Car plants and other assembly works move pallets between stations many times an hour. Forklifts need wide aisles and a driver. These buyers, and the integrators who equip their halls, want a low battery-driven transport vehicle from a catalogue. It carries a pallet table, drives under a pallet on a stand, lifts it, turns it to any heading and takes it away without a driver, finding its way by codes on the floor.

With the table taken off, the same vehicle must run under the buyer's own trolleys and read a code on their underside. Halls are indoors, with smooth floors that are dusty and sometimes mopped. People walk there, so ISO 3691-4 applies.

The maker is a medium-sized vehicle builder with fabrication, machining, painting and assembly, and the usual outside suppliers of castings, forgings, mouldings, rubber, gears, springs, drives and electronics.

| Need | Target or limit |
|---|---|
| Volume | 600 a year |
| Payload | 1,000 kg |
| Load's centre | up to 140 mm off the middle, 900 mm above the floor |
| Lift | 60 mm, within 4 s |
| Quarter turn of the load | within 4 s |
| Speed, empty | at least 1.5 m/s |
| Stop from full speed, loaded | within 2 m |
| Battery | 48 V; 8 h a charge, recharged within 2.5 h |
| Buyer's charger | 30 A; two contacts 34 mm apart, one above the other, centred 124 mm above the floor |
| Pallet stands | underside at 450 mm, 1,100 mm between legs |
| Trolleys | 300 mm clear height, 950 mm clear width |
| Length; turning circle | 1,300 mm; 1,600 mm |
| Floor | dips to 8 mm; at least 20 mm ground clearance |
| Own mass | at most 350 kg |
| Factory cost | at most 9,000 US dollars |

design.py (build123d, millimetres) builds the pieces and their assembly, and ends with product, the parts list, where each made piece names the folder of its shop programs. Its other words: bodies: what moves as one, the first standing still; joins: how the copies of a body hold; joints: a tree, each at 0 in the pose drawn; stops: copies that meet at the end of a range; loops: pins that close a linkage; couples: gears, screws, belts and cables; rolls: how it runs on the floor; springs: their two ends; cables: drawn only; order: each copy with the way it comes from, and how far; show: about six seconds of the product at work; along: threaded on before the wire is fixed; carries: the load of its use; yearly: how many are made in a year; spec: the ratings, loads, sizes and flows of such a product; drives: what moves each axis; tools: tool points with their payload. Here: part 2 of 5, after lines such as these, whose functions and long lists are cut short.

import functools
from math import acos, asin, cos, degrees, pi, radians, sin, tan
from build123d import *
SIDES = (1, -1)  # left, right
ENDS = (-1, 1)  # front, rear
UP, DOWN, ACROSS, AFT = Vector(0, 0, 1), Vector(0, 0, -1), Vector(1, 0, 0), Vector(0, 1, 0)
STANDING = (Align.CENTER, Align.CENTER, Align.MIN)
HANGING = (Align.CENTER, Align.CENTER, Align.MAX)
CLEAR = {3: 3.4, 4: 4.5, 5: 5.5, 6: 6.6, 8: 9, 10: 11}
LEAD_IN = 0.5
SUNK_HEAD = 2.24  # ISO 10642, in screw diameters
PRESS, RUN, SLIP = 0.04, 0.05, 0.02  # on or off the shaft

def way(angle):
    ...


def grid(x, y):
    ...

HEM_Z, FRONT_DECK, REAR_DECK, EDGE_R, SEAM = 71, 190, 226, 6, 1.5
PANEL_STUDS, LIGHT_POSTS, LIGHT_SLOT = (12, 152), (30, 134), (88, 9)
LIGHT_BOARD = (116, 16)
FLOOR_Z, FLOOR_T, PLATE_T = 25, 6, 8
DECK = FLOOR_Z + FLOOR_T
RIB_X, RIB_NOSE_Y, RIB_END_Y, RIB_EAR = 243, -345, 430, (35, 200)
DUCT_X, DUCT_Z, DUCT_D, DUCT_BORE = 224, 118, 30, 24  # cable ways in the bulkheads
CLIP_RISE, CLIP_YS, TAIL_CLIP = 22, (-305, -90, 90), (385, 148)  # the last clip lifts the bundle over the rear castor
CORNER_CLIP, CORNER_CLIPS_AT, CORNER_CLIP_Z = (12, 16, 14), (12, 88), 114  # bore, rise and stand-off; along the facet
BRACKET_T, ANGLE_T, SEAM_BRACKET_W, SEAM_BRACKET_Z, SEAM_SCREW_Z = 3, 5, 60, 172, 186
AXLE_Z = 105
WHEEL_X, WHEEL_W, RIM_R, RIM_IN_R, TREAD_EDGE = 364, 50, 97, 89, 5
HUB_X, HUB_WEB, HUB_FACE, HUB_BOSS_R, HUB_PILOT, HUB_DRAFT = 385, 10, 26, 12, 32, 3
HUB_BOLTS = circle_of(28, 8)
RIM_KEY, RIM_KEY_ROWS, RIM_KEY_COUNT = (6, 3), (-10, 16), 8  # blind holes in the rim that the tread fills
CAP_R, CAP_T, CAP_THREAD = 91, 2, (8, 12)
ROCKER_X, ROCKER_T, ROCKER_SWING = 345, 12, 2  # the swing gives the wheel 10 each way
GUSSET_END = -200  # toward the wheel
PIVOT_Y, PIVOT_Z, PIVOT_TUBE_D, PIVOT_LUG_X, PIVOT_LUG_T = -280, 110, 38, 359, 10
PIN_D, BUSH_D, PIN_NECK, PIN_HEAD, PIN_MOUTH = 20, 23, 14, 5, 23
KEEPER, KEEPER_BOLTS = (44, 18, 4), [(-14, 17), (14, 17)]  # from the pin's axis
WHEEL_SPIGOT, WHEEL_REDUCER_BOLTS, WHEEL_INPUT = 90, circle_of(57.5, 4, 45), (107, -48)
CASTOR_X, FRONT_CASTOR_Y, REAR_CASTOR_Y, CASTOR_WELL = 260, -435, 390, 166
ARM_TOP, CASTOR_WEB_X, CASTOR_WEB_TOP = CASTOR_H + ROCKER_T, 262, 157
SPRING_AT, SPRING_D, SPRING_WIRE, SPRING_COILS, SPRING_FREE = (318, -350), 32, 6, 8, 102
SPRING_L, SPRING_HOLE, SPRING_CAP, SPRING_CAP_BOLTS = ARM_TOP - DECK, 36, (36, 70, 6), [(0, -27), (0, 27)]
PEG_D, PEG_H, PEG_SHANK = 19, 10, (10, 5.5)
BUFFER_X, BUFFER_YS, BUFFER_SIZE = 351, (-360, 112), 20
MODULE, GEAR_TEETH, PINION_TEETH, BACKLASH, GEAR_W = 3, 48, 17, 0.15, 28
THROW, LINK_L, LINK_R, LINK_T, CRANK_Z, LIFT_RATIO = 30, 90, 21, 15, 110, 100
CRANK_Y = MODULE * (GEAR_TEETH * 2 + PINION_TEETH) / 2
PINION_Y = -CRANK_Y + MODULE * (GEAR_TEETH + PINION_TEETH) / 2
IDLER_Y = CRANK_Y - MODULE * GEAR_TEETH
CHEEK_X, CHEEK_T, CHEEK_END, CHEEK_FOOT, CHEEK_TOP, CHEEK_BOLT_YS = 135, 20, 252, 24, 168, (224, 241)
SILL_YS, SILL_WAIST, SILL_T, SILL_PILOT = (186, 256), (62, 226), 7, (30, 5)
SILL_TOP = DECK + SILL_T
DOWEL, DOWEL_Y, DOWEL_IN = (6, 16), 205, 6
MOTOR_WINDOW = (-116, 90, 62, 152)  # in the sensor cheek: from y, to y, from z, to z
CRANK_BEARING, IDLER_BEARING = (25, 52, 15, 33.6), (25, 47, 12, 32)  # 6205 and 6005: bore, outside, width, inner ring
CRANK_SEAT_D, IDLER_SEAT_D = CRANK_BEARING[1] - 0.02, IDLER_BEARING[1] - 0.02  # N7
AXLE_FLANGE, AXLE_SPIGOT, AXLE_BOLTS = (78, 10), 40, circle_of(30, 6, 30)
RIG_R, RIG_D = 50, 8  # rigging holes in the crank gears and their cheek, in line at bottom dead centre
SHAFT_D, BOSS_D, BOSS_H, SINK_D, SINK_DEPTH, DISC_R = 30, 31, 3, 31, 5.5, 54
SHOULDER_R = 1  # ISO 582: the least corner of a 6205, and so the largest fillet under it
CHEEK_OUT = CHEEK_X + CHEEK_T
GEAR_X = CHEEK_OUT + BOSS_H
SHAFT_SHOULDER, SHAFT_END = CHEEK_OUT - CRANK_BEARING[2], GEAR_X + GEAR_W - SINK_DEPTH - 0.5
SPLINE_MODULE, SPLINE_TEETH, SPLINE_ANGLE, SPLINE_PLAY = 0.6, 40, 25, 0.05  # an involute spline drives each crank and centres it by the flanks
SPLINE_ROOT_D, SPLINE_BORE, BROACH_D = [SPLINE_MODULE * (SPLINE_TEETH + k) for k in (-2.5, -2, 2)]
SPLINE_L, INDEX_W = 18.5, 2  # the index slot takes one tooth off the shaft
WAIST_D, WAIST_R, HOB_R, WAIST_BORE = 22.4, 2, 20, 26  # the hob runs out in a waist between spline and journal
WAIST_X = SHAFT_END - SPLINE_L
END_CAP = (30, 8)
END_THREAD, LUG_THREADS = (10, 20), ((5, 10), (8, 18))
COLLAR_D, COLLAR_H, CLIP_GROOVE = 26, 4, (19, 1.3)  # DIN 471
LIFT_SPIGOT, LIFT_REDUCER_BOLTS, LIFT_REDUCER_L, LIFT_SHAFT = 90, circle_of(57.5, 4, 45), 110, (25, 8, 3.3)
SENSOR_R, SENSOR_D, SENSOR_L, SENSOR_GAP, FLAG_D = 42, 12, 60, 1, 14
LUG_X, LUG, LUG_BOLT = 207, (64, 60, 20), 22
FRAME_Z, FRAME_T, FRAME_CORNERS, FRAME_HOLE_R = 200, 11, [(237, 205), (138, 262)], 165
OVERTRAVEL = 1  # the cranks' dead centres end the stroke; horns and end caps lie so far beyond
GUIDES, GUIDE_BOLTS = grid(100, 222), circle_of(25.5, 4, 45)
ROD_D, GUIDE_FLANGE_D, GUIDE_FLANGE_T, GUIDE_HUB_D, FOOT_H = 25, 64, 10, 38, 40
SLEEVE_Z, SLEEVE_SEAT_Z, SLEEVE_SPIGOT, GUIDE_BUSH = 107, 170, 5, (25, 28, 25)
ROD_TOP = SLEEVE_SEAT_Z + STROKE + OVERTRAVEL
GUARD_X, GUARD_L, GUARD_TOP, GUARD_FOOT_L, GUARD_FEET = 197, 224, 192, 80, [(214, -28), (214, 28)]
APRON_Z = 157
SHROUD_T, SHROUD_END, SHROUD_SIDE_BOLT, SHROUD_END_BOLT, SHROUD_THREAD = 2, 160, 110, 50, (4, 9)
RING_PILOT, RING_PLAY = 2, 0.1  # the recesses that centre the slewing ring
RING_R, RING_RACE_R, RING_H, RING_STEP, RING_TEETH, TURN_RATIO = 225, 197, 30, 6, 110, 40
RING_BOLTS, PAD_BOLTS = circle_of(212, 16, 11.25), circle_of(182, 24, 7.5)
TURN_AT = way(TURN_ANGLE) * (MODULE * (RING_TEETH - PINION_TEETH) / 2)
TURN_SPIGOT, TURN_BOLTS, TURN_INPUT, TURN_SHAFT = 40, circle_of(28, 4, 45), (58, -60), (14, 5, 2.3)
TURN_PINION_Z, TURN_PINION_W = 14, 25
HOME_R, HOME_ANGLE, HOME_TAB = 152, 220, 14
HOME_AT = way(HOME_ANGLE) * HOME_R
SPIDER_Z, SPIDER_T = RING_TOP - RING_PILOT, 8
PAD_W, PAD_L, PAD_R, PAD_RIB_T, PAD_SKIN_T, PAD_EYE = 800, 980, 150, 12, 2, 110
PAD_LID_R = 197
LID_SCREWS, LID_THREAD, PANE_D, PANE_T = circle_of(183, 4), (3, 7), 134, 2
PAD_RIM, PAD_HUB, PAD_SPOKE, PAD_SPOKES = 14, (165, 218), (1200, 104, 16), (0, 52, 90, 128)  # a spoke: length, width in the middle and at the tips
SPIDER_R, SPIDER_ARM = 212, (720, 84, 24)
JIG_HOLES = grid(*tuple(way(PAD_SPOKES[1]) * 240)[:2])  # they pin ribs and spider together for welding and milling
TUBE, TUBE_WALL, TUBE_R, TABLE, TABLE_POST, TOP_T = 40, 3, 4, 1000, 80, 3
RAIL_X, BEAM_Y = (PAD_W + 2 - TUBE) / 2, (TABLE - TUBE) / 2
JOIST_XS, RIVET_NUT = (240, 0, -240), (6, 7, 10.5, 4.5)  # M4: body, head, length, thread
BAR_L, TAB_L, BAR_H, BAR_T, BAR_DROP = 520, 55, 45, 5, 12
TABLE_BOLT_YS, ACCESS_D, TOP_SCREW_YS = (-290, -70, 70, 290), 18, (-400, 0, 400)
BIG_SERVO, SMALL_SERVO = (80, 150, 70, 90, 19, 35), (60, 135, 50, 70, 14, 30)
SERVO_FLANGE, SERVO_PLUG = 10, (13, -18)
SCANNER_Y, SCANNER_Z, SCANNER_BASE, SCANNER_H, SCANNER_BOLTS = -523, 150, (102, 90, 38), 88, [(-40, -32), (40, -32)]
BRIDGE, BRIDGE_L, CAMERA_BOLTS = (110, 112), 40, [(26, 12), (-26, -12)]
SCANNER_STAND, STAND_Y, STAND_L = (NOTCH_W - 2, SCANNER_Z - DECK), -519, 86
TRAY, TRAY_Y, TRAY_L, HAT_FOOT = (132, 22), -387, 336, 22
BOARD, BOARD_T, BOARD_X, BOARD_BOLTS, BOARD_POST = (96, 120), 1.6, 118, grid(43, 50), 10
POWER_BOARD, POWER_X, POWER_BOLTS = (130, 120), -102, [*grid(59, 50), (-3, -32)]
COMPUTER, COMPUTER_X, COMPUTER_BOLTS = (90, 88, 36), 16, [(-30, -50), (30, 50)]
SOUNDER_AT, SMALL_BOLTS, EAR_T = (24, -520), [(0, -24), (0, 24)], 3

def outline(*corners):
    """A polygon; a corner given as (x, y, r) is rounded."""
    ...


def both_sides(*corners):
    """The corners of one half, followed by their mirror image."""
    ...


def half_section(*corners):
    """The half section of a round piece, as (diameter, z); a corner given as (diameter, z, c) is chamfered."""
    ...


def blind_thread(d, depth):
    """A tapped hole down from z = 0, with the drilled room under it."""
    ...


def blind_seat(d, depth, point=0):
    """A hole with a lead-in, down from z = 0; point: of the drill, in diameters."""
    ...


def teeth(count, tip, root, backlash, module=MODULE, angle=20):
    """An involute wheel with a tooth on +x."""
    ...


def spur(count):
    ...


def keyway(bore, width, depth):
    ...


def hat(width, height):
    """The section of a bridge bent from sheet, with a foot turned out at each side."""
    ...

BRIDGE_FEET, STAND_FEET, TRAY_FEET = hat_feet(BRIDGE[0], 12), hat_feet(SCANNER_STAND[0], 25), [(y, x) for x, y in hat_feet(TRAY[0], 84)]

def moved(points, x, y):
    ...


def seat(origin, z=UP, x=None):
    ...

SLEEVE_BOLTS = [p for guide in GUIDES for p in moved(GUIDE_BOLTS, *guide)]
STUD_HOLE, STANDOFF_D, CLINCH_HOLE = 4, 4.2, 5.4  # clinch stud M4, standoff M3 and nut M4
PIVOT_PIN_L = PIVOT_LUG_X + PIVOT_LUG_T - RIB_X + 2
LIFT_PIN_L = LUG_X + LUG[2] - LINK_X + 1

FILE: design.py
def make_castor_web():
    """It stands on the arm over the castor, and takes its load straight to the pivot tube."""
    nose, tail = FRONT_CASTOR_Y - 35, PIVOT_Y + PIVOT_TUBE_D / 2 + 6
    with BuildPart() as web:
        with BuildSketch():
            add(outline((nose, ARM_TOP), (tail, ARM_TOP), (tail, ARM_TOP + 12, 10), (PIVOT_Y - 10, CASTOR_WEB_TOP, 30), (PIVOT_Y - 60, CASTOR_WEB_TOP, 60), (nose, ARM_TOP + 10, 4)))
            with Locations((PIVOT_Y, PIVOT_Z)):
                Circle(PIVOT_TUBE_D / 2, mode=Mode.SUBTRACT)
        extrude(amount=ROCKER_T)
    return web.part


def make_rocker_gusset():
    """It ties the cheek to the pivot tube on the wheel's side, against a sideways skid."""
    heel, tube = RIB_X + PLATE_T + 3, PIVOT_Y + PIVOT_TUBE_D / 2
    with BuildPart() as gusset:
        extrude(outline((heel, tube), (ROCKER_X, tube), (ROCKER_X, GUSSET_END), (ROCKER_X - 15, GUSSET_END), (heel, tube + 16)), ROCKER_T)
    return gusset.part


def make_spring_cap():
    """Its long screws draw the spring down after the rocker is pinned, and let it off before the pin is drawn."""
    with BuildPart() as cap:
        with BuildSketch():
            RectangleRounded(*SPRING_CAP[:2], 8)
            Circle(PEG_SHANK[0] / 2, mode=Mode.SUBTRACT)
            with Locations(SPRING_CAP_BOLTS):
                Circle(CLEAR[6] / 2, mode=Mode.SUBTRACT)
        extrude(amount=SPRING_CAP[2])
    return cap.part


def make_spring_peg():
    d, length = PEG_SHANK
    with BuildPart() as peg:
        revolve(half_section((0, -length), (d + PRESS, -length, LEAD_IN), (d + PRESS, -0.8), (d - 1, -0.8), (d - 1, 0), (PEG_D, 0), (PEG_D, PEG_H, 2), (0, PEG_H)), Axis.Z)
    return peg.part


def make_rocker_spring():
    # The coils are drawn as a plain ring at their fitted length
    with BuildPart() as spring:
        Cylinder(SPRING_D / 2, SPRING_L, align=STANDING)
        Hole(SPRING_D / 2 - SPRING_WIRE)
    return spring.part


def kept_pin(length):
    """A pin down from z = 0, with a neck for the keeper above it."""
    d, neck = PIN_D - RUN, KEEPER[2] + 0.2
    with BuildPart() as pin:
        revolve(half_section((0, -length), (d, -length, 1), (d, -0.1), (PIN_NECK, -0.1), (PIN_NECK, neck - 0.1), (d, neck - 0.1), (d, neck + PIN_HEAD, 1), (0, neck + PIN_HEAD)), Axis.Z)
    return pin.part


def make_pivot_pin():
    return kept_pin(PIVOT_PIN_L)


def make_frame_pin():
    return kept_pin(LIFT_PIN_L)


def make_keeper():
    with BuildPart() as keeper:
        with BuildSketch():
            with Locations((0, PIN_NECK / 2 + 0.3 + KEEPER[1] / 2)):
                RectangleRounded(*KEEPER[:2], 3)
            with Locations(KEEPER_BOLTS):
                Circle(CLEAR[5] / 2, mode=Mode.SUBTRACT)
        extrude(amount=KEEPER[2])
    return keeper.part


HUB_BACK, HUB_PAD_R, HUB_PAD, PILOT_DEPTH = WHEEL_X - HUB_X, 40, 3, 4


def hub_section(stock):
    """Half of the wheel hub, with stock on the faces that are turned; z = 0 lies on the reducer."""
    lean, back, face = tan(radians(HUB_DRAFT)), HUB_BACK - stock, HUB_FACE + stock
    rim = [(RIM_R + stock, back), (RIM_R + stock, face)]
    if stock:
        rim.insert(1, (RIM_R + stock + 1, HUB_WEB / 2))
    return Plane.XZ * outline(
        (0, -stock), (HUB_PAD_R - stock, -stock), (HUB_PAD_R + HUB_PAD, HUB_PAD, 4), (RIM_IN_R, HUB_PAD, 4), (RIM_IN_R + (HUB_PAD - back) * lean, back), *rim,
        (RIM_IN_R + (face - HUB_WEB) * lean, face), (RIM_IN_R, HUB_WEB, 4), (HUB_BOSS_R + 1, HUB_WEB, 4), (HUB_BOSS_R + 1 - (face - HUB_WEB) * lean, face), (0, face))


RIM_KEYS = [seat(way(angle) * RIM_R + UP * z, way(angle), UP) for z in RIM_KEY_ROWS for angle in range(0, 360, 360 // RIM_KEY_COUNT)]


def rim_key():
    d, depth = RIM_KEY
    with BuildPart() as key:
        revolve(half_section((0, 1), (d, 1), (d, -depth), (0, -depth - 0.3 * d)), Axis.Z)
    return key.part


def make_wheel_hub():
    with BuildPart() as hub:
        revolve(hub_section(0), Axis.Z)
        with Locations(RIM_KEYS):
            add(rim_key(), mode=Mode.SUBTRACT)
        revolve(half_section((0, 0), (HUB_PILOT + 1, 0), (HUB_PILOT, LEAD_IN), (HUB_PILOT, PILOT_DEPTH), (0, PILOT_DEPTH)), Axis.Z, mode=Mode.SUBTRACT)
        with Locations([(*p, HUB_WEB) for p in HUB_BOLTS]):
            CounterSinkHole(CLEAR[8] / 2, SUNK_HEAD * 8 / 2, HUB_WEB, 90)
        with Locations((0, 0, HUB_FACE)):
            add(blind_thread(*CAP_THREAD), mode=Mode.SUBTRACT)
    return hub.part


def make_tread():
    face = HUB_BACK + WHEEL_W
    with BuildPart() as tread:
        revolve(Plane.XZ * outline((RIM_R, HUB_BACK), (AXLE_Z, HUB_BACK, TREAD_EDGE), (AXLE_Z, face, TREAD_EDGE), (CAP_R + 2, face), (CAP_R + 1.5, HUB_FACE), (RIM_R, HUB_FACE)), Axis.Z)
        with Locations(RIM_KEYS):
            add(rim_key())
    return tread.part


def make_wheel_cap():
    with BuildPart() as cap:
        Cylinder(CAP_R, CAP_T, align=STANDING)
        Hole(CLEAR[8] / 2)
    return cap.part


# ---------------------------------------------------------------- lift

CRANKS = [(end * CRANK_Y, CRANK_Z) for end in ENDS]
LIFT_SENSORS = [(-CRANK_Y, CRANK_Z + end * SENSOR_R) for end in ENDS]
RIG_HOLES = moved(CRANKS, 0, RIG_R)
BEARING_LIP, CHEEK_SINK, DOWEL_HOLE = 46, (15, 8.5), DOWEL[1] - DOWEL_IN + 2
CHEEK_FEET = [seat((end * y, SILL_TOP + CHEEK_FOOT, CHEEK_T / 2), AFT) for end in ENDS for y in CHEEK_BOLT_YS]
CHEEK_DOWELS = [seat((end * DOWEL_Y, SILL_TOP, CHEEK_T / 2), -AFT) for end in ENDS]


def cheek_outline():
    foot, horn = SILL_TOP + CHEEK_FOOT, FRAME_Z - OVERTRAVEL  # the frame rests on the horns while its pins are out
    return outline(*both_sides((CHEEK_END - 4, SILL_TOP), (CHEEK_END, SILL_TOP + 4), (CHEEK_END, foot, 3), (CRANK_Y + 40, foot, 7), (CRANK_Y + 40, CRANK_Z + 25, 30),
                               (CRANK_Y + 16, horn, 4), (CRANK_Y - 16, horn, 4), (CRANK_Y - 34, CHEEK_TOP, 12)))


def lift_cheek(outward):
    """Bearing seats open toward the outer face: z = CHEEK_T if outward is 1, z = 0 if it is -1."""
    with BuildPart() as cheek:
        extrude(cheek_outline(), CHEEK_T)
        with Locations([seat((*p, CHEEK_T if outward > 0 else 0), UP * outward) for p in CRANKS]):
            CounterBoreHole(BEARING_LIP / 2, CRANK_SEAT_D / 2, CRANK_BEARING[2])
            CounterSinkHole(CRANK_SEAT_D / 2, CRANK_SEAT_D / 2 + LEAD_IN, 1, 90)
        with Locations(CHEEK_FEET):
            Hole(CLEAR[6] / 2, CHEEK_FOOT)
        with Locations(CHEEK_DOWELS):
            add(blind_seat(DOWEL[0], DOWEL_HOLE, 0.3), mode=Mode.SUBTRACT)
    return cheek.part


def make_gear_cheek():
    with BuildPart() as cheek:
        add(lift_cheek(1))
        for d, y in ((LIFT_SPIGOT, PINION_Y), (AXLE_SPIGOT, IDLER_Y)):
            with Locations((y, CRANK_Z, CHEEK_T)):
                CounterSinkHole(d / 2, d / 2 + LEAD_IN, counter_sink_angle=90)
        with Locations([(*p, CHEEK_T) for p in moved(LIFT_REDUCER_BOLTS, PINION_Y, CRANK_Z)]):
            CounterBoreHole(CLEAR[8] / 2, CHEEK_SINK[0] / 2, CHEEK_SINK[1])
        for d, spots in ((8, moved(AXLE_BOLTS, IDLER_Y, CRANK_Z)), (RIG_D, RIG_HOLES)):
            with Locations(spots):
                Hole(d / 2)
    return cheek.part


def cheek_window():
    """The lift motor backs out through it, and a key reaches its screws."""
    front, rear, low, high = MOTOR_WINDOW
    return outline((front, low, 12), (rear, low, 25), (rear, high, 25), (front, high, 12))


def make_sensor_cheek():
    with BuildPart() as cheek:
        add(lift_cheek(-1))
        with BuildSketch():
            add(cheek_window())
            with Locations(LIFT_SENSORS):
                Circle(SENSOR_D / 2)
        extrude(amount=CHEEK_T, mode=Mode.SUBTRACT)
    return cheek.part


JOURNAL_D, SPLINE_D, RELIEF = CRANK_BEARING[0] + 0.01, CRANK_BEARING[0] - SLIP, (0.6, 2)  # k6 and g6; relief: off the diameter, wide


def spline(across, play):
    """It lacks the tooth on +x, so that a crank goes on in one position only."""
    with BuildSketch() as section:
        add(teeth(SPLINE_TEETH, across / 2, SPLINE_ROOT_D / 2, play, SPLINE_MODULE, SPLINE_ANGLE))
        with Locations((SPLINE_ROOT_D / 2, 0)):
            Rectangle(across, INDEX_W, align=(Align.MIN, Align.CENTER), mode=Mode.SUBTRACT)
    return section.face()


def spline_cutter():
    """The gaps of a shaft's spline, up from z = 0, and the waist whose lowest point lies there."""
    with BuildPart() as cutter:
        with BuildSketch():
            Circle(SHAFT_D / 2)
            add(spline(BROACH_D, SPLINE_PLAY), mode=Mode.SUBTRACT)
        extrude(amount=SPLINE_L)
        with BuildSketch(Plane.XZ):
            with BuildLine():
                coves = [CenterArc((WAIST_D / 2 + r, 0), r, 180, sweep) for r, sweep in ((WAIST_R, -90), (HOB_R, 90))]
                Line(*[cove @ 1 for cove in coves])
            make_face()
        revolve(axis=Axis.Z)
    return cutter.part


def make_crankshaft():
    end = [(SHAFT_D, SHAFT_SHOULDER), (JOURNAL_D, SHAFT_SHOULDER), (JOURNAL_D, WAIST_X), (SPLINE_D, WAIST_X), (SPLINE_D, SHAFT_END, LEAD_IN), (0, SHAFT_END)]
    with BuildPart() as shaft:
        revolve(half_section(*end, *[(c[0], -c[1], *c[2:]) for c in reversed(end)]), Axis.Z)
        fillet([shaft.edges().sort_by_distance((0, JOURNAL_D / 2, side * SHAFT_SHOULDER))[0] for side in SIDES], SHOULDER_R)
        with Locations([seat((0, 0, side * SHAFT_END), UP * side) for side in SIDES]):
            add(blind_thread(*END_THREAD), mode=Mode.SUBTRACT)
        with Locations([seat((0, 0, side * WAIST_X), UP * side) for side in SIDES]):
            add(spline_cutter(), mode=Mode.SUBTRACT)
    return shaft.part


def crank_blank(radius):
    """A wheel with its spline's block tooth on +x and the crank pin's hole opposite; z = 0 is its inner face."""
    step, floor = WAIST_X - GEAR_X, GEAR_W - SINK_DEPTH
    with BuildPart() as blank:
        revolve(half_section((WAIST_BORE, -BOSS_H, LEAD_IN), (BOSS_D, -BOSS_H), (BOSS_D, 0), (2 * radius, 0, LEAD_IN), (2 * radius, GEAR_W, LEAD_IN), (SINK_D, GEAR_W), (SINK_D, floor),
                             (SPLINE_BORE, floor), (SPLINE_BORE, step, 1), (WAIST_BORE, step)), Axis.Z)
        extrude(spline(BROACH_D, 0), GEAR_W, both=True, mode=Mode.SUBTRACT)
        with Locations((-THROW, 0, GEAR_W)):
            CounterSinkHole(PIN_D / 2, PIN_D / 2 + LEAD_IN, GEAR_W, 90)
    return blank.part


GEAR_R, PINION_R = MODULE * (GEAR_TEETH / 2 + 1), MODULE * (PINION_TEETH / 2 + 1)


def make_crank_gear():
    """Crank pin, block tooth, rigging hole and the middle of a tooth lie on one line."""
    with BuildPart() as gear:
        add(crank_blank(GEAR_R))
        with Locations((RIG_R, 0)):
            Hole(RIG_D / 2)
        extrude(spur(GEAR_TEETH), GEAR_W + 1, both=True, mode=Mode.INTERSECT)
    return gear.part


def make_end_cap():
    d, height = END_CAP
    with BuildPart() as cap:
        revolve(half_section((CLEAR[10], 0), (d, 0), (d, height, LEAD_IN), (SUNK_HEAD * 10, height), (CLEAR[10], height - (SUNK_HEAD * 10 - CLEAR[10]) / 2)), Axis.Z)
    return cap.part


def make_crank_disc():
    with BuildPart() as disc:
        add(crank_blank(DISC_R))
        with Locations((SENSOR_R, 0)):
            Hole(FLAG_D / 2)  # the end sensors look for this hole
    return disc.part


IDLER_LIP = 42


def make_idler_gear():
    bore, width = IDLER_SEAT_D, IDLER_BEARING[2]
    with BuildPart() as gear:
        revolve(half_section((bore, 0, LEAD_IN), (2 * GEAR_R, 0, LEAD_IN), (2 * GEAR_R, GEAR_W, LEAD_IN), (bore, GEAR_W, LEAD_IN),
                             (bore, GEAR_W - width), (IDLER_LIP, GEAR_W - width), (IDLER_LIP, width), (bore, width)), Axis.Z)
        extrude(spur(GEAR_TEETH), GEAR_W + 1, both=True, mode=Mode.INTERSECT)
    return gear.part


def pinion(shaft, width):
    with BuildPart() as gear:
        revolve(half_section((shaft[0], 0, LEAD_IN), (2 * PINION_R, 0, LEAD_IN), (2 * PINION_R, width, LEAD_IN), (shaft[0], width, LEAD_IN)), Axis.Z)
        extrude(spur(PINION_TEETH), width + 1, both=True, mode=Mode.INTERSECT)
        extrude(keyway(*shaft), width, mode=Mode.SUBTRACT)
    return gear.part


def make_lift_pinion():
    return pinion(LIFT_SHAFT, GEAR_W)


def make_turn_pinion():
    return pinion(TURN_SHAFT, TURN_PINION_W)


def collar_pin(shank, collar, journal, d):
    """A pin that is pressed in below z = 0, with a collar, a journal and a circlip's groove."""
    neck, clip, tight = PIN_D - RELIEF[0], collar + journal, PIN_D + PRESS
    with BuildPart() as pin:
        revolve(half_section((0, -shank), (tight, -shank, 1), (tight, -RELIEF[1]), (neck, -RELIEF[1]), (neck, 0), (COLLAR_D, 0), (COLLAR_D, collar), (neck, collar), (neck, collar + RELIEF[1]),
                             (d, collar + RELIEF[1]), (d, clip), (CLIP_GROOVE[0], clip), (CLIP_GROOVE[0], clip + CLIP_GROOVE[1]), (d, clip + CLIP_GROOVE[1]), (d, clip + 4, LEAD_IN), (0, clip + 4)), Axis.Z)
    return pin.part


LINK_PLAY, AXLE_SEAT_D = 0.2, IDLER_BEARING[0] - SLIP  # g6: the idler's inner rings stand still under their load, and slide on by hand


def make_crank_pin():
    return collar_pin(GEAR_W - 1, COLLAR_H - LINK_PLAY / 2, LINK_T + LINK_PLAY, PIN_D - RUN)

def make_idler_axle():
    """Its flange is screwed to the back of the cheek, on z = 0, and its spigot fills the bore; an end cap clamps the bearings against its shoulder."""
    (flange, thick), spigot, collar = AXLE_FLANGE, AXLE_SPIGOT - SLIP, IDLER_BEARING[3]
    shoulder, neck = CHEEK_T + BOSS_H, AXLE_SEAT_D - RELIEF[0]
    end = shoulder + GEAR_W - 0.5
    with BuildPart() as axle:
        revolve(half_section((0, -thick), (flange, -thick, LEAD_IN), (flange, 0), (spigot - RELIEF[0], 0), (spigot - RELIEF[0], RELIEF[1]), (spigot, RELIEF[1]), (spigot, CHEEK_T, LEAD_IN), (collar, CHEEK_T),
                             (collar, shoulder), (neck, shoulder), (neck, shoulder + RELIEF[1]), (AXLE_SEAT_D, shoulder + RELIEF[1]), (AXLE_SEAT_D, end, LEAD_IN), (0, end)), Axis.Z)
        with Locations(AXLE_BOLTS):
            Hole(CLEAR[8] / 2)
        with Locations((0, 0, end)):
            add(blind_thread(*END_THREAD), mode=Mode.SUBTRACT)
    return axle.part


def make_idler_spacer():
    return ring(IDLER_BEARING[0] + 0.2, IDLER_BEARING[3], GEAR_W - 2 * IDLER_BEARING[2])


def make_lift_link():
    with BuildPart() as link:
        with BuildSketch():
            SlotCenterToCenter(LINK_L, 2 * LINK_R)
        extrude(amount=LINK_T)
        with Locations([(end * LINK_L / 2, 0, LINK_T) for end in ENDS]):
            CounterSinkHole(BUSH_D / 2, BUSH_D / 2 + LEAD_IN, counter_sink_angle=90)
    return link.part


def make_lift_lug():
    """About the pin's axis, with y pointing down and z = 0 on its outer face."""
    with BuildPart() as lug:
        Box(*LUG, align=HANGING)
        CounterSinkHole(PIN_D / 2, PIN_D / 2 + LEAD_IN, counter_sink_angle=90)
        with Locations(KEEPER_BOLTS):
            add(blind_thread(*LUG_THREADS[0]), mode=Mode.SUBTRACT)
        with Locations([seat((end * LUG_BOLT, -LUG[1] / 2, -LUG[2] / 2), -AFT) for end in ENDS]):
            add(blind_thread(*LUG_THREADS[1]), mode=Mode.SUBTRACT)
    return lug.part


LUG_BOLTS = [p for end in ENDS for p in grid(LUG_X + LUG[2] / 2, CRANK_Y + end * LUG_BOLT)]
TURN_SCREWS = moved(TURN_BOLTS, TURN_AT.X, TURN_AT.Y)
RING_SEAT = FRAME_T - RING_PILOT


def apron_bolt(side):
    """In the middle of a rear corner of the lift frame."""
    outer, inner = [Vector(side * x, y, FRAME_T / 2) for x, y in FRAME_CORNERS]
    return seat((outer + inner) * 0.5, (inner - outer).cross(UP).normalized() * side, UP)


SHROUD_BOLTS = [*[seat((x, y, FRAME_T / 2), ACROSS * (x / abs(x))) for x, y in grid(FRAME_CORNERS[0][0], SHROUD_SIDE_BOLT)],
                *[seat((x, y, FRAME_T / 2), AFT * (y / abs(y))) for x, y in grid(SHROUD_END_BOLT, FRAME_CORNERS[1][1])],
                *[apron_bolt(side) for side in SIDES]]


def frame_outline(radius):
    (x0, y0), (x1, y1) = FRAME_CORNERS
    return outline(*both_sides((x1, -y1, radius), (x0, -y0, radius), (x0, y0, radius), (x1, y1, radius)))


def make_lift_frame():
    with BuildPart() as frame:
        with BuildSketch() as flat:
            add(frame_outline(12))
            Circle(FRAME_HOLE_R, mode=Mode.SUBTRACT)
            for centre, radius in ((TURN_AT, 45), (HOME_AT, 20)):
                with Locations(centre):
                    Circle(radius)
            fillet([v for v in flat.vertices() if abs(Vector(v).length - FRAME_HOLE_R) < 0.01 and v.X < 0], 8)
            for d, spots in ((CLEAR[8], LUG_BOLTS), (8, RING_BOLTS), (6, SLEEVE_BOLTS), (GUIDE_HUB_D, GUIDES), (TURN_SPIGOT, [TURN_AT]), (SENSOR_D, [HOME_AT])):
                with Locations(spots):
                    Circle(d / 2, mode=Mode.SUBTRACT)
        extrude(amount=FRAME_T)
        with Locations((0, 0, FRAME_T)):
            Hole(RING_R + RING_PLAY / 2, RING_PILOT)
        with Locations([(*p, RING_SEAT) for p in TURN_SCREWS]):
            CounterSinkHole(CLEAR[5] / 2, SUNK_HEAD * 5 / 2, counter_sink_angle=90)
        with Locations(SHROUD_BOLTS):
            add(blind_thread(*SHROUD_THREAD), mode=Mode.SUBTRACT)
    return frame.part


def frame_wall():
    """Sheet that hangs from the lift frame's edge and still dips into the deck when it is up; z = 0 is the frame's underside."""
    edge = frame_outline(2 * SHROUD_T)
    with BuildPart() as wall:
        with BuildSketch(Plane.XY.offset(FRAME_T)):
            offset(edge, SHROUD_T)
            add(edge, mode=Mode.SUBTRACT)
        extrude(amount=APRON_Z - FRAME_Z - FRAME_T)
        with Locations(SHROUD_BOLTS):
            Cylinder(CLEAR[4] / 2, 3 * SHROUD_T, mode=Mode.SUBTRACT)
    return wall.part


def make_lift_shroud():
    """It closes the gap between deck and frame at the front and both sides."""
    with BuildPart() as shroud:
        add(frame_wall())
        split(bisect_by=Plane.XZ.offset(-SHROUD_END))
    return shroud.part


def make_gear_guard():
    """It covers the three meshes from above and from the side."""
    t, x, top, toe = BRACKET_T, GUARD_X, GUARD_TOP, GUARD_FEET[0][0] + 8
    section = outline((CHEEK_OUT - 5, top), (CHEEK_OUT - 5, top - t), (x, top - t, t), (x, DECK, 2 * t), (toe, DECK), (toe, DECK + t), (x + t, DECK + t, t), (x + t, top, 2 * t))
    with BuildPart() as guard:
        extrude(Plane.XZ * section, GUARD_L / 2, both=True)
        with Locations([(x, end * (GUARD_L + GUARD_FOOT_L) / 2, DECK) for end in ENDS]):
            Box(2 * (toe - x), GUARD_L, 8 * t, mode=Mode.SUBTRACT)
        with Locations([(*p, DECK + t) for p in GUARD_FEET]):
            Hole(CLEAR[5] / 2, t)
    return guard.part


def make_apron():
    """It closes the gap at the rear, and runs round both corners to the shroud."""
    with BuildPart() as apron:
        add(frame_wall())
        split(bisect_by=Plane.XZ.offset(-SHROUD_END - SEAM), keep=Keep.BOTTOM)
    return apron.part


def make_guide_foot():
    spigot, spigot_l = SILL_PILOT[0] - SLIP, SILL_PILOT[1] - 1
    with BuildPart() as foot:
        revolve(half_section((PIN_D, -spigot_l), (spigot, -spigot_l, LEAD_IN), (spigot, 0), (GUIDE_FLANGE_D, 0), (GUIDE_FLANGE_D, GUIDE_FLANGE_T, LEAD_IN),
                             (GUIDE_HUB_D, GUIDE_FLANGE_T), (GUIDE_HUB_D, FOOT_H, 1), (PIN_D, FOOT_H)), Axis.Z)
        with Locations(GUIDE_BOLTS):
            Hole(CLEAR[6] / 2)
    return foot.part


def make_guide_rod():
    """z = 0 is the shoulder that stands on the foot."""
    top, neck, tight = ROD_TOP - SILL_TOP - FOOT_H, PIN_D - RELIEF[0], PIN_D + PRESS
    with BuildPart() as rod:
        revolve(half_section((0, 2 - FOOT_H), (tight, 2 - FOOT_H, 1), (tight, -RELIEF[1]), (neck, -RELIEF[1]), (neck, 0), (ROD_D - RUN, 0), (ROD_D - RUN, top, 1), (0, top)), Axis.Z)
        with Locations((0, 0, top)):
            add(blind_thread(*END_THREAD), mode=Mode.SUBTRACT)
    return rod.part


def make_guide_sleeve():
    """z = 0 lies against the lift frame."""
    low, shoulder, spigot = SLEEVE_Z - FRAME_Z, SLEEVE_SEAT_Z - FRAME_Z, GUIDE_HUB_D - RUN
    with BuildPart() as sleeve:
        revolve(half_section((GUIDE_BUSH[1], low), (GUIDE_HUB_D, low, 1), (GUIDE_HUB_D, -GUIDE_FLANGE_T), (GUIDE_FLANGE_D, -GUIDE_FLANGE_T, LEAD_IN), (GUIDE_FLANGE_D, 0), (spigot, 0),
                             (spigot, SLEEVE_SPIGOT, LEAD_IN), (SINK_D, SLEEVE_SPIGOT), (SINK_D, shoulder), (GUIDE_BUSH[1], shoulder, LEAD_IN)), Axis.Z)
        with Locations(GUIDE_BOLTS):
            Hole(CLEAR[6] / 2)
    return sleeve.part


# ---------------------------------------------------------------- pad and table

TABLE_BOLTS = [(side * RAIL_X, y) for side in SIDES for y in TABLE_BOLT_YS]
TOP_SCREWS = [(x, y) for x in (BEAM_Y, -BEAM_Y, *JOIST_XS) for y in TOP_SCREW_YS]


def spoke(sizes):
    reach, root, tip = [size / 2 for size in sizes]
    return outline((0, -root), (reach, -tip, 6), (reach, tip, 6), (0, root), (-reach, tip, 6), (-reach, -tip, 6))


def pad_windows():
    with BuildSketch() as windows:
        RectangleRounded(PAD_W - 2 * PAD_RIM, PAD_L - 2 * PAD_RIM, PAD_R - PAD_RIM)
        for angle in PAD_SPOKES:
            add(spoke(PAD_SPOKE), rotation=angle, mode=Mode.SUBTRACT)
        Circle(PAD_HUB[1], mode=Mode.SUBTRACT)
        with Locations(TABLE_BOLTS):
            Circle(16, mode=Mode.SUBTRACT)
    return windows.sketch


def make_pad_ribs():
    with BuildPart() as ribs:
        with BuildSketch():
            RectangleRounded(PAD_W, PAD_L, PAD_R)
            add(pad_windows(), mode=Mode.SUBTRACT)
            Circle(PAD_HUB[0], mode=Mode.SUBTRACT)
            for d, spots in ((10, TABLE_BOLTS), (CLEAR[8], JIG_HOLES)):
                with Locations(spots):
                    Circle(d / 2, mode=Mode.SUBTRACT)
        extrude(amount=PAD_RIB_T)
        with Locations([(*p, PAD_RIB_T) for p in PAD_BOLTS]):
            CounterSinkHole(CLEAR[10] / 2, SUNK_HEAD * 10 / 2, counter_sink_angle=90)
        with Locations([(*p, PAD_RIB_T) for p in LID_SCREWS]):
            add(blind_thread(*LID_THREAD), mode=Mode.SUBTRACT)
    return ribs.part


def make_pad_spider():
    """Welded all round under the ribs, it deepens their hub and spokes, and sits on the slewing ring."""
    with BuildPart() as spider:
        with BuildSketch() as flat:
            Circle(SPIDER_R)
            for angle in PAD_SPOKES:
                add(spoke(SPIDER_ARM), rotation=angle)
            fillet([v for v in flat.vertices() if abs(Vector(v).length - SPIDER_R) < 0.01], 12)
            Circle(PAD_HUB[0], mode=Mode.SUBTRACT)
            with Locations(way(HOME_ANGLE) * (HOME_R + HOME_TAB / 2)):  # the home sensor looks for this tab
                SlotOverall(2 * HOME_TAB, HOME_TAB, rotation=HOME_ANGLE)
            for d, spots in ((CLEAR[10], PAD_BOLTS), (CLEAR[8], JIG_HOLES)):
                with Locations(spots):
                    Circle(d / 2, mode=Mode.SUBTRACT)
        extrude(amount=SPIDER_T)
        Cylinder(RING_RACE_R + RING_PLAY / 2, RING_PILOT, align=STANDING, mode=Mode.SUBTRACT)
    return spider.part


def make_pad_skin():
    with BuildPart() as skin:
        with BuildSketch():
            RectangleRounded(PAD_W, PAD_L, PAD_R)
            Circle(PAD_LID_R + SEAM, mode=Mode.SUBTRACT)
            with Locations(TABLE_BOLTS):
                Circle(CLEAR[10] / 2, mode=Mode.SUBTRACT)
        extrude(amount=PAD_SKIN_T)
    return skin.part


def make_pad_lid():
    """It covers the slewing ring's screws and teeth; the upper camera looks through its eye."""
    with BuildPart() as lid:
        Cylinder(PAD_LID_R, PAD_SKIN_T, align=STANDING)
        Hole(PAD_EYE / 2)
        with Locations([(*p, PAD_SKIN_T) for p in LID_SCREWS]):
            CounterSinkHole(CLEAR[3] / 2, SUNK_HEAD * 3 / 2, counter_sink_angle=90)
    return lid.part


def make_lid_pane():
    with BuildPart() as pane:
        Cylinder(PANE_D / 2, PANE_T, align=STANDING)
    return pane.part


CROSS_L, BEAM_L = 2 * RAIL_X - TUBE, TABLE - 2 * TUBE


def square_tube(length, nuts=()):
    """Along y about its middle, with holes for rivet nuts in its top."""
    with BuildPart() as tube:
        with BuildSketch(Plane.XZ):
            RectangleRounded(TUBE, TUBE, TUBE_R)
            RectangleRounded(TUBE - 2 * TUBE_WALL, TUBE - 2 * TUBE_WALL, TUBE_R - TUBE_WALL, mode=Mode.SUBTRACT)
        extrude(amount=length / 2, both=True)
        for y in nuts:
            with Locations((0, y, TUBE / 2)):
                CounterSinkHole(RIVET_NUT[0] / 2, RIVET_NUT[1] / 2, TUBE / 2, 90)
    return tube.part


def make_lower_rail():
    with BuildPart() as rail:
        add(square_tube(TABLE))
        with Locations([(0, y, TUBE / 2) for y in TABLE_BOLT_YS]):
            Hole(CLEAR[10] / 2, TUBE)
            Hole(ACCESS_D / 2, TUBE / 2)  # the bolt's head passes through
    return rail.part


def make_lower_cross_tube():
    return square_tube(CROSS_L)


def make_table_post():
    return square_tube(TABLE_POST)


def make_upper_rail():
    return square_tube(TABLE, TOP_SCREW_YS)


def make_upper_beam():
    return square_tube(BEAM_L)


def make_joist():
    return square_tube(BEAM_L, TOP_SCREW_YS)


def locating_bar(length):
    with BuildPart() as bar:
        with BuildSketch():
            RectangleRounded(length, BAR_H, 2)
        extrude(amount=BAR_T)
    return bar.part


def make_side_bar():
    return locating_bar(BAR_L)


def make_end_tab():
    return locating_bar(TAB_L)


def make_table_top():
    with BuildPart() as top:
        with BuildSketch():
            RectangleRounded(TABLE, TABLE, 3)
        extrude(amount=TOP_T)
        with Locations([(*p, TOP_T) for p in TOP_SCREWS]):
            CounterSinkHole(CLEAR[4] / 2, SUNK_HEAD * 4 / 2, counter_sink_angle=90)
    return top.part


# ---------------------------------------------------------------- stands and boards

def stand(size, length, feet, holes):
    """A bridge bent from sheet; holes: (diameter, places) in its top."""
    with BuildPart() as bridge:
        extrude(hat(*size), length / 2, both=True)
        for d, spots in ((CLEAR[5], feet), *holes):
            with Locations(spots):
                Hole(d / 2)
    return bridge.part


def make_camera_bridge():
    return stand(BRIDGE, BRIDGE_L, BRIDGE_FEET, [(CLEAR[4], CAMERA_BOLTS)])


def make_scanner_stand():
    return stand(SCANNER_STAND, STAND_L, STAND_FEET, [(CLINCH_HOLE, moved(SCANNER_BOLTS, 0, SCANNER_Y - STAND_Y))])


BOARD_POSTS = moved(BOARD_BOLTS, BOARD_X, 0) + moved(POWER_BOLTS, POWER_X, 0)


def make_electronics_tray():
    """Its x runs along the vehicle."""
    turned = lambda spots: [(y, -x) for x, y in spots]
    return stand(TRAY, TRAY_L, turned(TRAY_FEET), [(STANDOFF_D, turned(BOARD_POSTS)), (CLINCH_HOLE, turned(moved(COMPUTER_BOLTS, COMPUTER_X, 0)))])


def bare_board(size, holes):
    with BuildPart() as board:
        with BuildSketch():
            RectangleRounded(*size, 2)
            with Locations(holes):
                Circle(3.2 / 2, mode=Mode.SUBTRACT)
        extrude(amount=BOARD_T)
    return board.part


LIGHT_BOLTS = [(s - sum(LIGHT_POSTS) / 2, 0) for s in LIGHT_POSTS]


def make_controller_board():
    return bare_board(BOARD, BOARD_BOLTS)


def make_power_board():
    return bare_board(POWER_BOARD, POWER_BOLTS)


def make_light_board():
    return bare_board(LIGHT_BOARD, LIGHT_BOLTS)


# ---------------------------------------------------------------- standard parts

SOCKET = {3: 2.5, 4: 3, 5: 4, 6: 5, 8: 6, 10: 8}
CAP_HEAD = {3: 5.5, 4: 7, 5: 8.5, 6: 10, 8: 13, 10: 16}
BUTTON_HEAD = {3: (5.7, 1.65), 4: (7.6, 2.2), 5: (9.5, 2.75), 8: (14, 4.4)}


def screw(head, d, length, top, socket):
    with BuildPart() as part:
        revolve(half_section((0, -length), (d, -length, 0.1 * d), *head, (0, top)), Axis.Z)
        with BuildSketch(Plane.XY.offset(top)):
            RegularPolygon(socket / 2, 6, major_radius=False)
        extrude(amount=-0.42 * d, mode=Mode.SUBTRACT)
    return part.part


@functools.cache
def cap_screw(d, length):
    return screw([(d, 0), (CAP_HEAD[d], 0), (CAP_HEAD[d], d, 0.08 * d)], d, length, d, SOCKET[d])


@functools.cache
def button_screw(d, length):
    across, high = BUTTON_HEAD[d]
    return screw([(d, 0), (across, 0), (across, 0.15 * high), (0.9 * across, 0.4 * high), (0.7 * across, 0.75 * high), (0.45 * across, high)], d, length, high, 0.6 * d)


@functools.cache
def sunk_screw(d, length):
    return screw([(d, -0.62 * d), (SUNK_HEAD * d, 0)], d, length, 0, 0.6 * d)


SCREWS = {
    "Bracket screw": ("ISO4762", 5, 12), "Cover screw": ("ISO7380", 5, 10), "Port screw": ("ISO4762", 5, 10), "Axle screw": ("ISO4762", 8, 25),
    "Contact screw": ("ISO4762", 6, 12), "Block screw": ("ISO4762", 5, 25), "Screen screw": ("ISO7380", 3, 12), "Keeper screw": ("ISO4762", 5, 12),
    "Wheel reducer screw": ("ISO4762", 8, 25), "Motor screw": ("ISO4762", 5, 20), "Hub screw": ("ISO10642", 8, 25), "Cap screw": ("ISO7380", 8, 12),
    "Front castor screw": ("ISO4762", 8, 20), "Rear castor screw": ("ISO4762", 8, 16), "Cheek screw": ("ISO4762", 6, 30), "End screw": ("ISO10642", 10, 25), "Lift reducer screw": ("ISO4762", 8, 25),
    "Guide screw": ("ISO4762", 6, 16), "Lug screw": ("ISO4762", 8, 25), "Turn reducer screw": ("ISO10642", 5, 20), "Pinion screw": ("ISO4762", 5, 12),
    "Ring screw": ("ISO4762", 8, 30), "Pad screw": ("ISO10642", 10, 35), "Table bolt": ("ISO4762", 10, 16), "Clamp screw": ("ISO4762", 4, 16),
    "Clip screw": ("ISO4762", 4, 10), "Lid screw": ("ISO10642", 3, 8), "Top screw": ("ISO10642", 4, 16), "Scanner screw": ("ISO4762", 4, 45),
    "Stand screw": ("ISO4762", 5, 8), "Board screw": ("ISO7380", 3, 6), "Camera screw": ("ISO4762", 4, 20), "Drive screw": ("ISO4762", 4, 8),
    "Unit screw": ("ISO4762", 4, 8), "Battery screw": ("ISO4762", 6, 10), "Spring screw": ("ISO4762", 6, 30), "Shroud screw": ("ISO7380", 4, 10),
}


def screw_of(name):
    norm, d, length = SCREWS[name]
    return {"ISO4762": cap_screw, "ISO7380": button_screw, "ISO10642": sunk_screw}[norm](d, length)


def ring(bore, outside, height, edge=0):
    with BuildPart() as part:
        corner = (edge,) if edge else ()
        revolve(half_section((bore, 0, *corner), (outside, 0, *corner), (outside, height, *corner), (bore, height, *corner)), Axis.Z)
    return part.part


def nut(d, flats, height):
    with BuildPart() as part:
        with BuildSketch():
            RegularPolygon(flats / 2, 6, major_radius=False)
            Circle(d / 2, mode=Mode.SUBTRACT)
        extrude(amount=height)
    return part.part


def lock_nut(d, flats, height, collar):
    with BuildPart() as part:
        add(nut(d, flats, height))
        add(ring(d, flats - 0.5, collar))
    return part.part


def make_clinch_nut():
    with BuildPart() as part:
        revolve(half_section((4, -0.9), (CLINCH_HOLE, -0.9), (CLINCH_HOLE, 0), (7.9, 0), (7.9, 2), (4, 2)), Axis.Z)
    return part.part


def make_rivet_nut():
    body, head, length, thread = RIVET_NUT
    with BuildPart() as part:
        revolve(half_section((4, -length), (body, -length, 0.4), (body, (body - head) / 2), (head, 0), (4.7, 0), (4.7, thread - length), (4, thread - length)), Axis.Z)
    return part.part


# Bearings are drawn as two rings, without balls, cage and seals
def inner_ring(bearing, corner=0.4):
    bore, _, width, shoulder = bearing
    with BuildPart() as part:
        revolve(half_section((bore, 0, corner), (shoulder, 0, 0.4), (shoulder, width, 0.4), (bore, width, corner)), Axis.Z)
    return part.part


def outer_ring(bearing):
    _, outside, width, shoulder = bearing
    return ring(shoulder + 0.1, outside, width, 0.4)


def make_pivot_bush():
    with BuildPart() as bush:
        revolve(half_section((PIN_D, -20), (BUSH_D, -20, 0.4), (BUSH_D, 0), (30, 0), (30, 1.5), (PIN_D, 1.5, 0.6)), Axis.Z)
    return bush.part


def make_circlip():
    inner = CLIP_GROOVE[0] / 2
    with BuildPart() as clip:
        with BuildSketch():
            with Locations((0, 0.5)):
                Circle(inner + 2.1)
            with Locations((0, -inner - 1)):
                RectangleRounded(11.6, 5.5, 1.5)
            Circle(inner, mode=Mode.SUBTRACT)
            Rectangle(3.6, 2 * inner, align=(Align.CENTER, Align.MAX), mode=Mode.SUBTRACT)
            with Locations([(side * 3.8, -inner - 1.4) for side in SIDES]):
                Circle(1, mode=Mode.SUBTRACT)
        extrude(amount=1.2)
    return clip.part


def make_dowel():
    d, length = DOWEL
    with BuildPart() as dowel:
        revolve(half_section((0, 0), (d, 0, LEAD_IN), (d, length, LEAD_IN), (0, length)), Axis.Z)
    return dowel.part


RING_LUG, LUG_SLEEVE = (6.4, 12, 1), (6.7, 13, 26.5, 2.8)  # hole, ring, thickness; sleeve: across, from, to, height of its axis


def make_ring_lug():
    hole, across, thick = RING_LUG
    d, start, end, rise = LUG_SLEEVE
    with BuildPart() as lug:
        with BuildSketch():
            Circle(across / 2)
            Rectangle(start + 1, 4.8, align=(Align.MIN, Align.CENTER))
            Circle(hole / 2, mode=Mode.SUBTRACT)
        extrude(amount=thick)
        with Locations(seat((start, 0, rise), ACROSS)):
            Cylinder(d / 2, end - start, align=STANDING)
    return lug.part


def make_clinch_stud():
    with BuildPart() as stud:
        revolve(half_section((0, 0), (STUD_HOLE, 0), (STUD_HOLE, 12, 0.4), (0, 12)), Axis.Z)
    return stud.part


def grommet(wall):
    lip = DUCT_D + 6
    with BuildPart() as part:
        revolve(half_section((DUCT_BORE, -2.5, 1), (lip, -2.5, 1.5), (lip, 0), (DUCT_D, 0), (DUCT_D, wall), (lip, wall), (lip, wall + 2.5, 1.5), (DUCT_BORE, wall + 2.5, 1)), Axis.Z)
    return part.part


def make_cable_clip():
    """z = 0 lies on the rib, and the bundle runs along x."""
    rise, off = CLIP_RISE, RIB_X - DUCT_X
    with BuildPart() as clip:
        with BuildSketch(Plane.YZ):
            with Locations((rise, off)):
                Circle(DUCT_BORE / 2 + 2)
            add(outline((-7, 0), (rise + 4, 0), (rise + 4, off), (rise - 4, off), (rise - 4, EAR_T), (-7, EAR_T)))
            with Locations((rise, off)):
                Circle(DUCT_BORE / 2, mode=Mode.SUBTRACT)
        extrude(amount=6, both=True)
        Hole(CLEAR[4] / 2, EAR_T)
    return clip.part


def make_corner_clip():
    """z = 0 sticks to a corner panel, and the leads run along x."""
    bore, rise, off = CORNER_CLIP
    with BuildPart() as clip:
        with BuildSketch(Plane.YZ):
            add(outline((-5, 0), (5, 0), (rise, off), (rise - 5, off), (2, EAR_T), (-5, EAR_T)))
            with Locations((rise, off)):
                Circle(bore / 2 + 1.5)
                Circle(bore / 2, mode=Mode.SUBTRACT)
        extrude(amount=7, both=True)
    return clip.part


def make_buffer():
    with BuildPart() as buffer:
        revolve(half_section((0, -FLOOR_T), (6, -FLOOR_T, 0.6), (6, 0), (BUFFER_SIZE, 0), (BUFFER_SIZE, BUFFER_SIZE, 1.5), (0, BUFFER_SIZE)), Axis.Z)
    return buffer.part


# ---------------------------------------------------------------- bought drives

UNIT_GAP = 0.1  # between a bought unit's fixed and moving parts; its windings, teeth and bearings are not drawn


def rotor_section(size, gap):
    frame, length, _, _, shaft, reach = size
    core = 0.5 * frame + gap
    return half_section((0, 20 - length - gap), (shaft + gap, 20 - length - gap), (shaft + gap, 60 - length - gap), (core, 60 - length - gap), (core, gap - 16),
                        (shaft + gap, gap - 16), (shaft + gap, reach, LEAD_IN), (0, reach))


def servo_case(size):
    """Flange on z = 0, then the winding, the brake and the encoder; the plug and the big motor's release lever are on +y."""
    frame, length, spigot, bolts, *_ = size
    rise, mouth = SERVO_PLUG
    with BuildPart() as case:
        with BuildSketch():
            Rectangle(frame, frame)
            Rectangle(bolts - 10, bolts - 10, rotation=45, mode=Mode.INTERSECT)
        extrude(amount=58 - length)
        with BuildSketch():
            RectangleRounded(frame, frame, 6)
            with PolarLocations(bolts / 2, 4, 45):
                Circle(CLEAR[5] / 2, mode=Mode.SUBTRACT)
        extrude(amount=-SERVO_FLANGE)
        revolve(half_section((0, -length), (frame - 16, -length, 3), (frame - 16, 22 - length), (frame - 4, 22 - length, 1.5), (frame - 4, 58 - length),
                             (spigot - RUN, 58 - length), (spigot - RUN, 3, LEAD_IN), (0, 3)), Axis.Z)
        with Locations((0, frame / 2 + rise, mouth)):
            Cylinder(9, 30, align=HANGING)
            with Locations((0, -rise / 2, -20)):
                Box(18, rise + 2, 20)
        if size == BIG_SERVO:
            with Locations((0, frame / 2 + 3, 46 - length)):
                Box(10, 14, 4)
                with Locations((0, 7, 6)):
                    Box(10, 4, 16)
        revolve(rotor_section(size, UNIT_GAP), Axis.Z, mode=Mode.SUBTRACT)
    return case.part


def servo_rotor(size):
    with BuildPart() as rotor:
        revolve(rotor_section(size, 0), Axis.Z)
    return rotor.part


COLLAR_Z, COLLAR_WALL = (14, 28), 13


def input_section(size, reach, gap):
    """A reducer's clamping hub and first shaft; z = 0 is the motor's flange."""
    (shaft, depth), (low, high) = size[4:], COLLAR_Z
    start = [(0, 3), (shaft + 2 * COLLAR_WALL + 2, 3), (shaft + 2 * COLLAR_WALL + 2, high + gap)] if gap else \
        [(0, depth + 1), (shaft, depth + 1), (shaft, low, LEAD_IN), (shaft + 2 * COLLAR_WALL, low), (shaft + 2 * COLLAR_WALL, high)]
    return half_section(*start, (shaft + 6 + gap, high + gap), (shaft + 6 + gap, depth + 4 + gap), (shaft + gap, depth + 4 + gap), (shaft + gap, reach + gap / 2), (0, reach + gap / 2))


def clamp_seat(size):
    """Where the screw of the clamping hub bears."""
    return seat((5, size[4] / 2 + COLLAR_WALL / 2 - 0.5, sum(COLLAR_Z) / 2), ACROSS)


def reducer_input(size, reach):
    with BuildPart() as hub:
        revolve(input_section(size, reach, 0), Axis.Z)
        with Locations((0, size[4], sum(COLLAR_Z) / 2)):
            Box(1.5, 2 * size[4], COLLAR_Z[1] - COLLAR_Z[0], mode=Mode.SUBTRACT)
        with Locations(clamp_seat(size)):
            Cylinder(4, 20, align=STANDING, mode=Mode.SUBTRACT)
            Cylinder(CLEAR[4] / 2, 5, align=HANGING, mode=Mode.SUBTRACT)
            Cylinder(4 / 2, 30, align=HANGING, mode=Mode.SUBTRACT)
    return hub.part


def motor_adapter(size, neck):
    """The flange that takes a motor, on z = 0, and the neck behind it."""
    with BuildPart() as adapter:
        with BuildSketch():
            RectangleRounded(size[0], size[0], 6)
        extrude(amount=14)
        Cylinder(size[0] / 2 - 4, neck, align=STANDING)
    return adapter.part


def adapter_room(size, reach):
    with BuildPart() as room:
        revolve(input_section(size, reach, UNIT_GAP), Axis.Z)
        Cylinder(size[2] / 2, 4, align=STANDING)
        with Locations(clamp_seat(size)):
            Cylinder(4, size[0] / 2, align=STANDING)  # for the key
        with PolarLocations(size[3] / 2, 4, 45):
            Cylinder(5 / 2, 12, align=STANDING)
    return room.part


def input_seat(spot):
    """Where the motor sits on a right-angle reducer."""
    return seat((spot[0], 0, spot[1]), -ACROSS, DOWN)


WHEEL_FACE, WHEEL_REACH = HUB_X - ROCKER_X, WHEEL_INPUT[0] - 20.3


def wheel_output_section(gap):
    return half_section((0, -76 - gap), (50 + gap, -76 - gap), (50 + gap, gap - 68), (40 + gap, gap - 68), (40 + gap, 14 - gap), (72 + gap, 14 - gap), (72 + gap, WHEEL_FACE, LEAD_IN),
                        (HUB_PILOT - RUN, WHEEL_FACE), (HUB_PILOT - RUN, WHEEL_FACE + 3.5, LEAD_IN), (0, WHEEL_FACE + 3.5))


def make_wheel_reducer_case():
    with BuildPart() as case:
        Box(86, 86, 86, align=HANGING)
        chamfer(case.edges().filter_by(Axis.Z), 10)
        with BuildSketch():
            RectangleRounded(100, 100, 8)
        extrude(amount=-16)
        revolve(half_section((0, 0), (WHEEL_SPIGOT - RUN, 0), (WHEEL_SPIGOT - RUN, WHEEL_FACE - 8, 1), (0, WHEEL_FACE - 8)), Axis.Z)
        with Locations(input_seat(WHEEL_INPUT)):
            add(motor_adapter(BIG_SERVO, 66))
            add(adapter_room(BIG_SERVO, WHEEL_REACH), mode=Mode.SUBTRACT)
        revolve(wheel_output_section(UNIT_GAP), Axis.Z, mode=Mode.SUBTRACT)
        with Locations(WHEEL_REDUCER_BOLTS):
            Hole(8 / 2, 16)
    return case.part


def make_wheel_reducer_output():
    with BuildPart() as output:
        revolve(wheel_output_section(0), Axis.Z)
        with Locations([(*p, WHEEL_FACE) for p in HUB_BOLTS]):
            Hole(8 / 2, 16)
    return output.part


def keyed_output(shaft, collar, width, depth, gap):
    """An output shaft up from z = -depth: its collar ends at z = collar, and its key lies on +x."""
    d, key, rise = shaft
    end, neck = collar + width - 0.5, d + 8 + gap
    with BuildPart() as output:
        revolve(half_section((0, -depth - gap), (neck, -depth - gap), (neck, -14 - gap), (neck + 12, -14 - gap), (neck + 12, gap - 4), (neck, gap - 4), (neck, collar), (d - SLIP, collar), (d - SLIP, end, LEAD_IN), (0, end)), Axis.Z)
        if not gap:
            with BuildSketch(Plane.YZ):
                with Locations((0, (collar + end) / 2)):
                    Rectangle(key - SLIP, width - 3)
            extrude(amount=d / 2 + rise - 0.3)
            with Locations((0, 0, end)):
                Hole(END_SCREW[d] / 2, 18)
    return output.part


END_SCREW = {LIFT_SHAFT[0]: 10, TURN_SHAFT[0]: 5}
LIFT_REACH, TURN_REACH = 59, TURN_INPUT[0] - 11.3

LIFT_OUTPUT = (LIFT_SHAFT, CHEEK_T + BOSS_H, GEAR_W, LIFT_REDUCER_L - LIFT_REACH - 0.3)
TURN_OUTPUT = (TURN_SHAFT, TURN_PINION_Z, TURN_PINION_W, 80)


def make_lift_reducer_case():
    with BuildPart() as case:
        with BuildSketch():
            RectangleRounded(100, 100, 8)
        extrude(amount=-16)
        revolve(half_section((0, 26 - LIFT_REDUCER_L), (98, 26 - LIFT_REDUCER_L, 3), (98, 0), (LIFT_SPIGOT - RUN, 0), (LIFT_SPIGOT - RUN, 12, 1), (0, 12)), Axis.Z)
        with Locations((0, 0, -LIFT_REDUCER_L)):
            add(motor_adapter(BIG_SERVO, 30))
            add(adapter_room(BIG_SERVO, LIFT_REACH), mode=Mode.SUBTRACT)
        add(keyed_output(*LIFT_OUTPUT, UNIT_GAP), mode=Mode.SUBTRACT)
        with Locations(LIFT_REDUCER_BOLTS):
            Hole(8 / 2, 16)
    return case.part


def make_turn_reducer_case():
    with BuildPart() as case:
        with BuildSketch():
            RectangleRounded(62, 62, 5)
        extrude(amount=-92)
        Cylinder((TURN_SPIGOT - RUN) / 2, 5, align=STANDING)
        with Locations(input_seat(TURN_INPUT)):
            add(motor_adapter(SMALL_SERVO, 30))
            add(adapter_room(SMALL_SERVO, TURN_REACH), mode=Mode.SUBTRACT)
        add(keyed_output(*TURN_OUTPUT, UNIT_GAP), mode=Mode.SUBTRACT)
        with Locations(TURN_BOLTS):
            Hole(5 / 2, 13)
    return case.part


def race(gap):
    """The row of balls between the slewing ring's two rings."""
    d, middle = 2 * RING_RACE_R + gap, (RING_H + RING_STEP) / 2
    return [(d, middle - 6 - gap), (d + 10, middle), (d, middle + 6 + gap)]


def make_slewing_outer_ring():
    bore = 2 * RING_RACE_R + UNIT_GAP
    with BuildPart() as outer:
        revolve(half_section((bore, RING_H), *reversed(race(UNIT_GAP)), (bore, 0), (2 * RING_R, 0, 1), (2 * RING_R, RING_H, 1)), Axis.Z)
        with Locations([(*p, RING_H) for p in RING_BOLTS]):
            CounterBoreHole(CLEAR[8] / 2, 7, 9)
    return outer.part
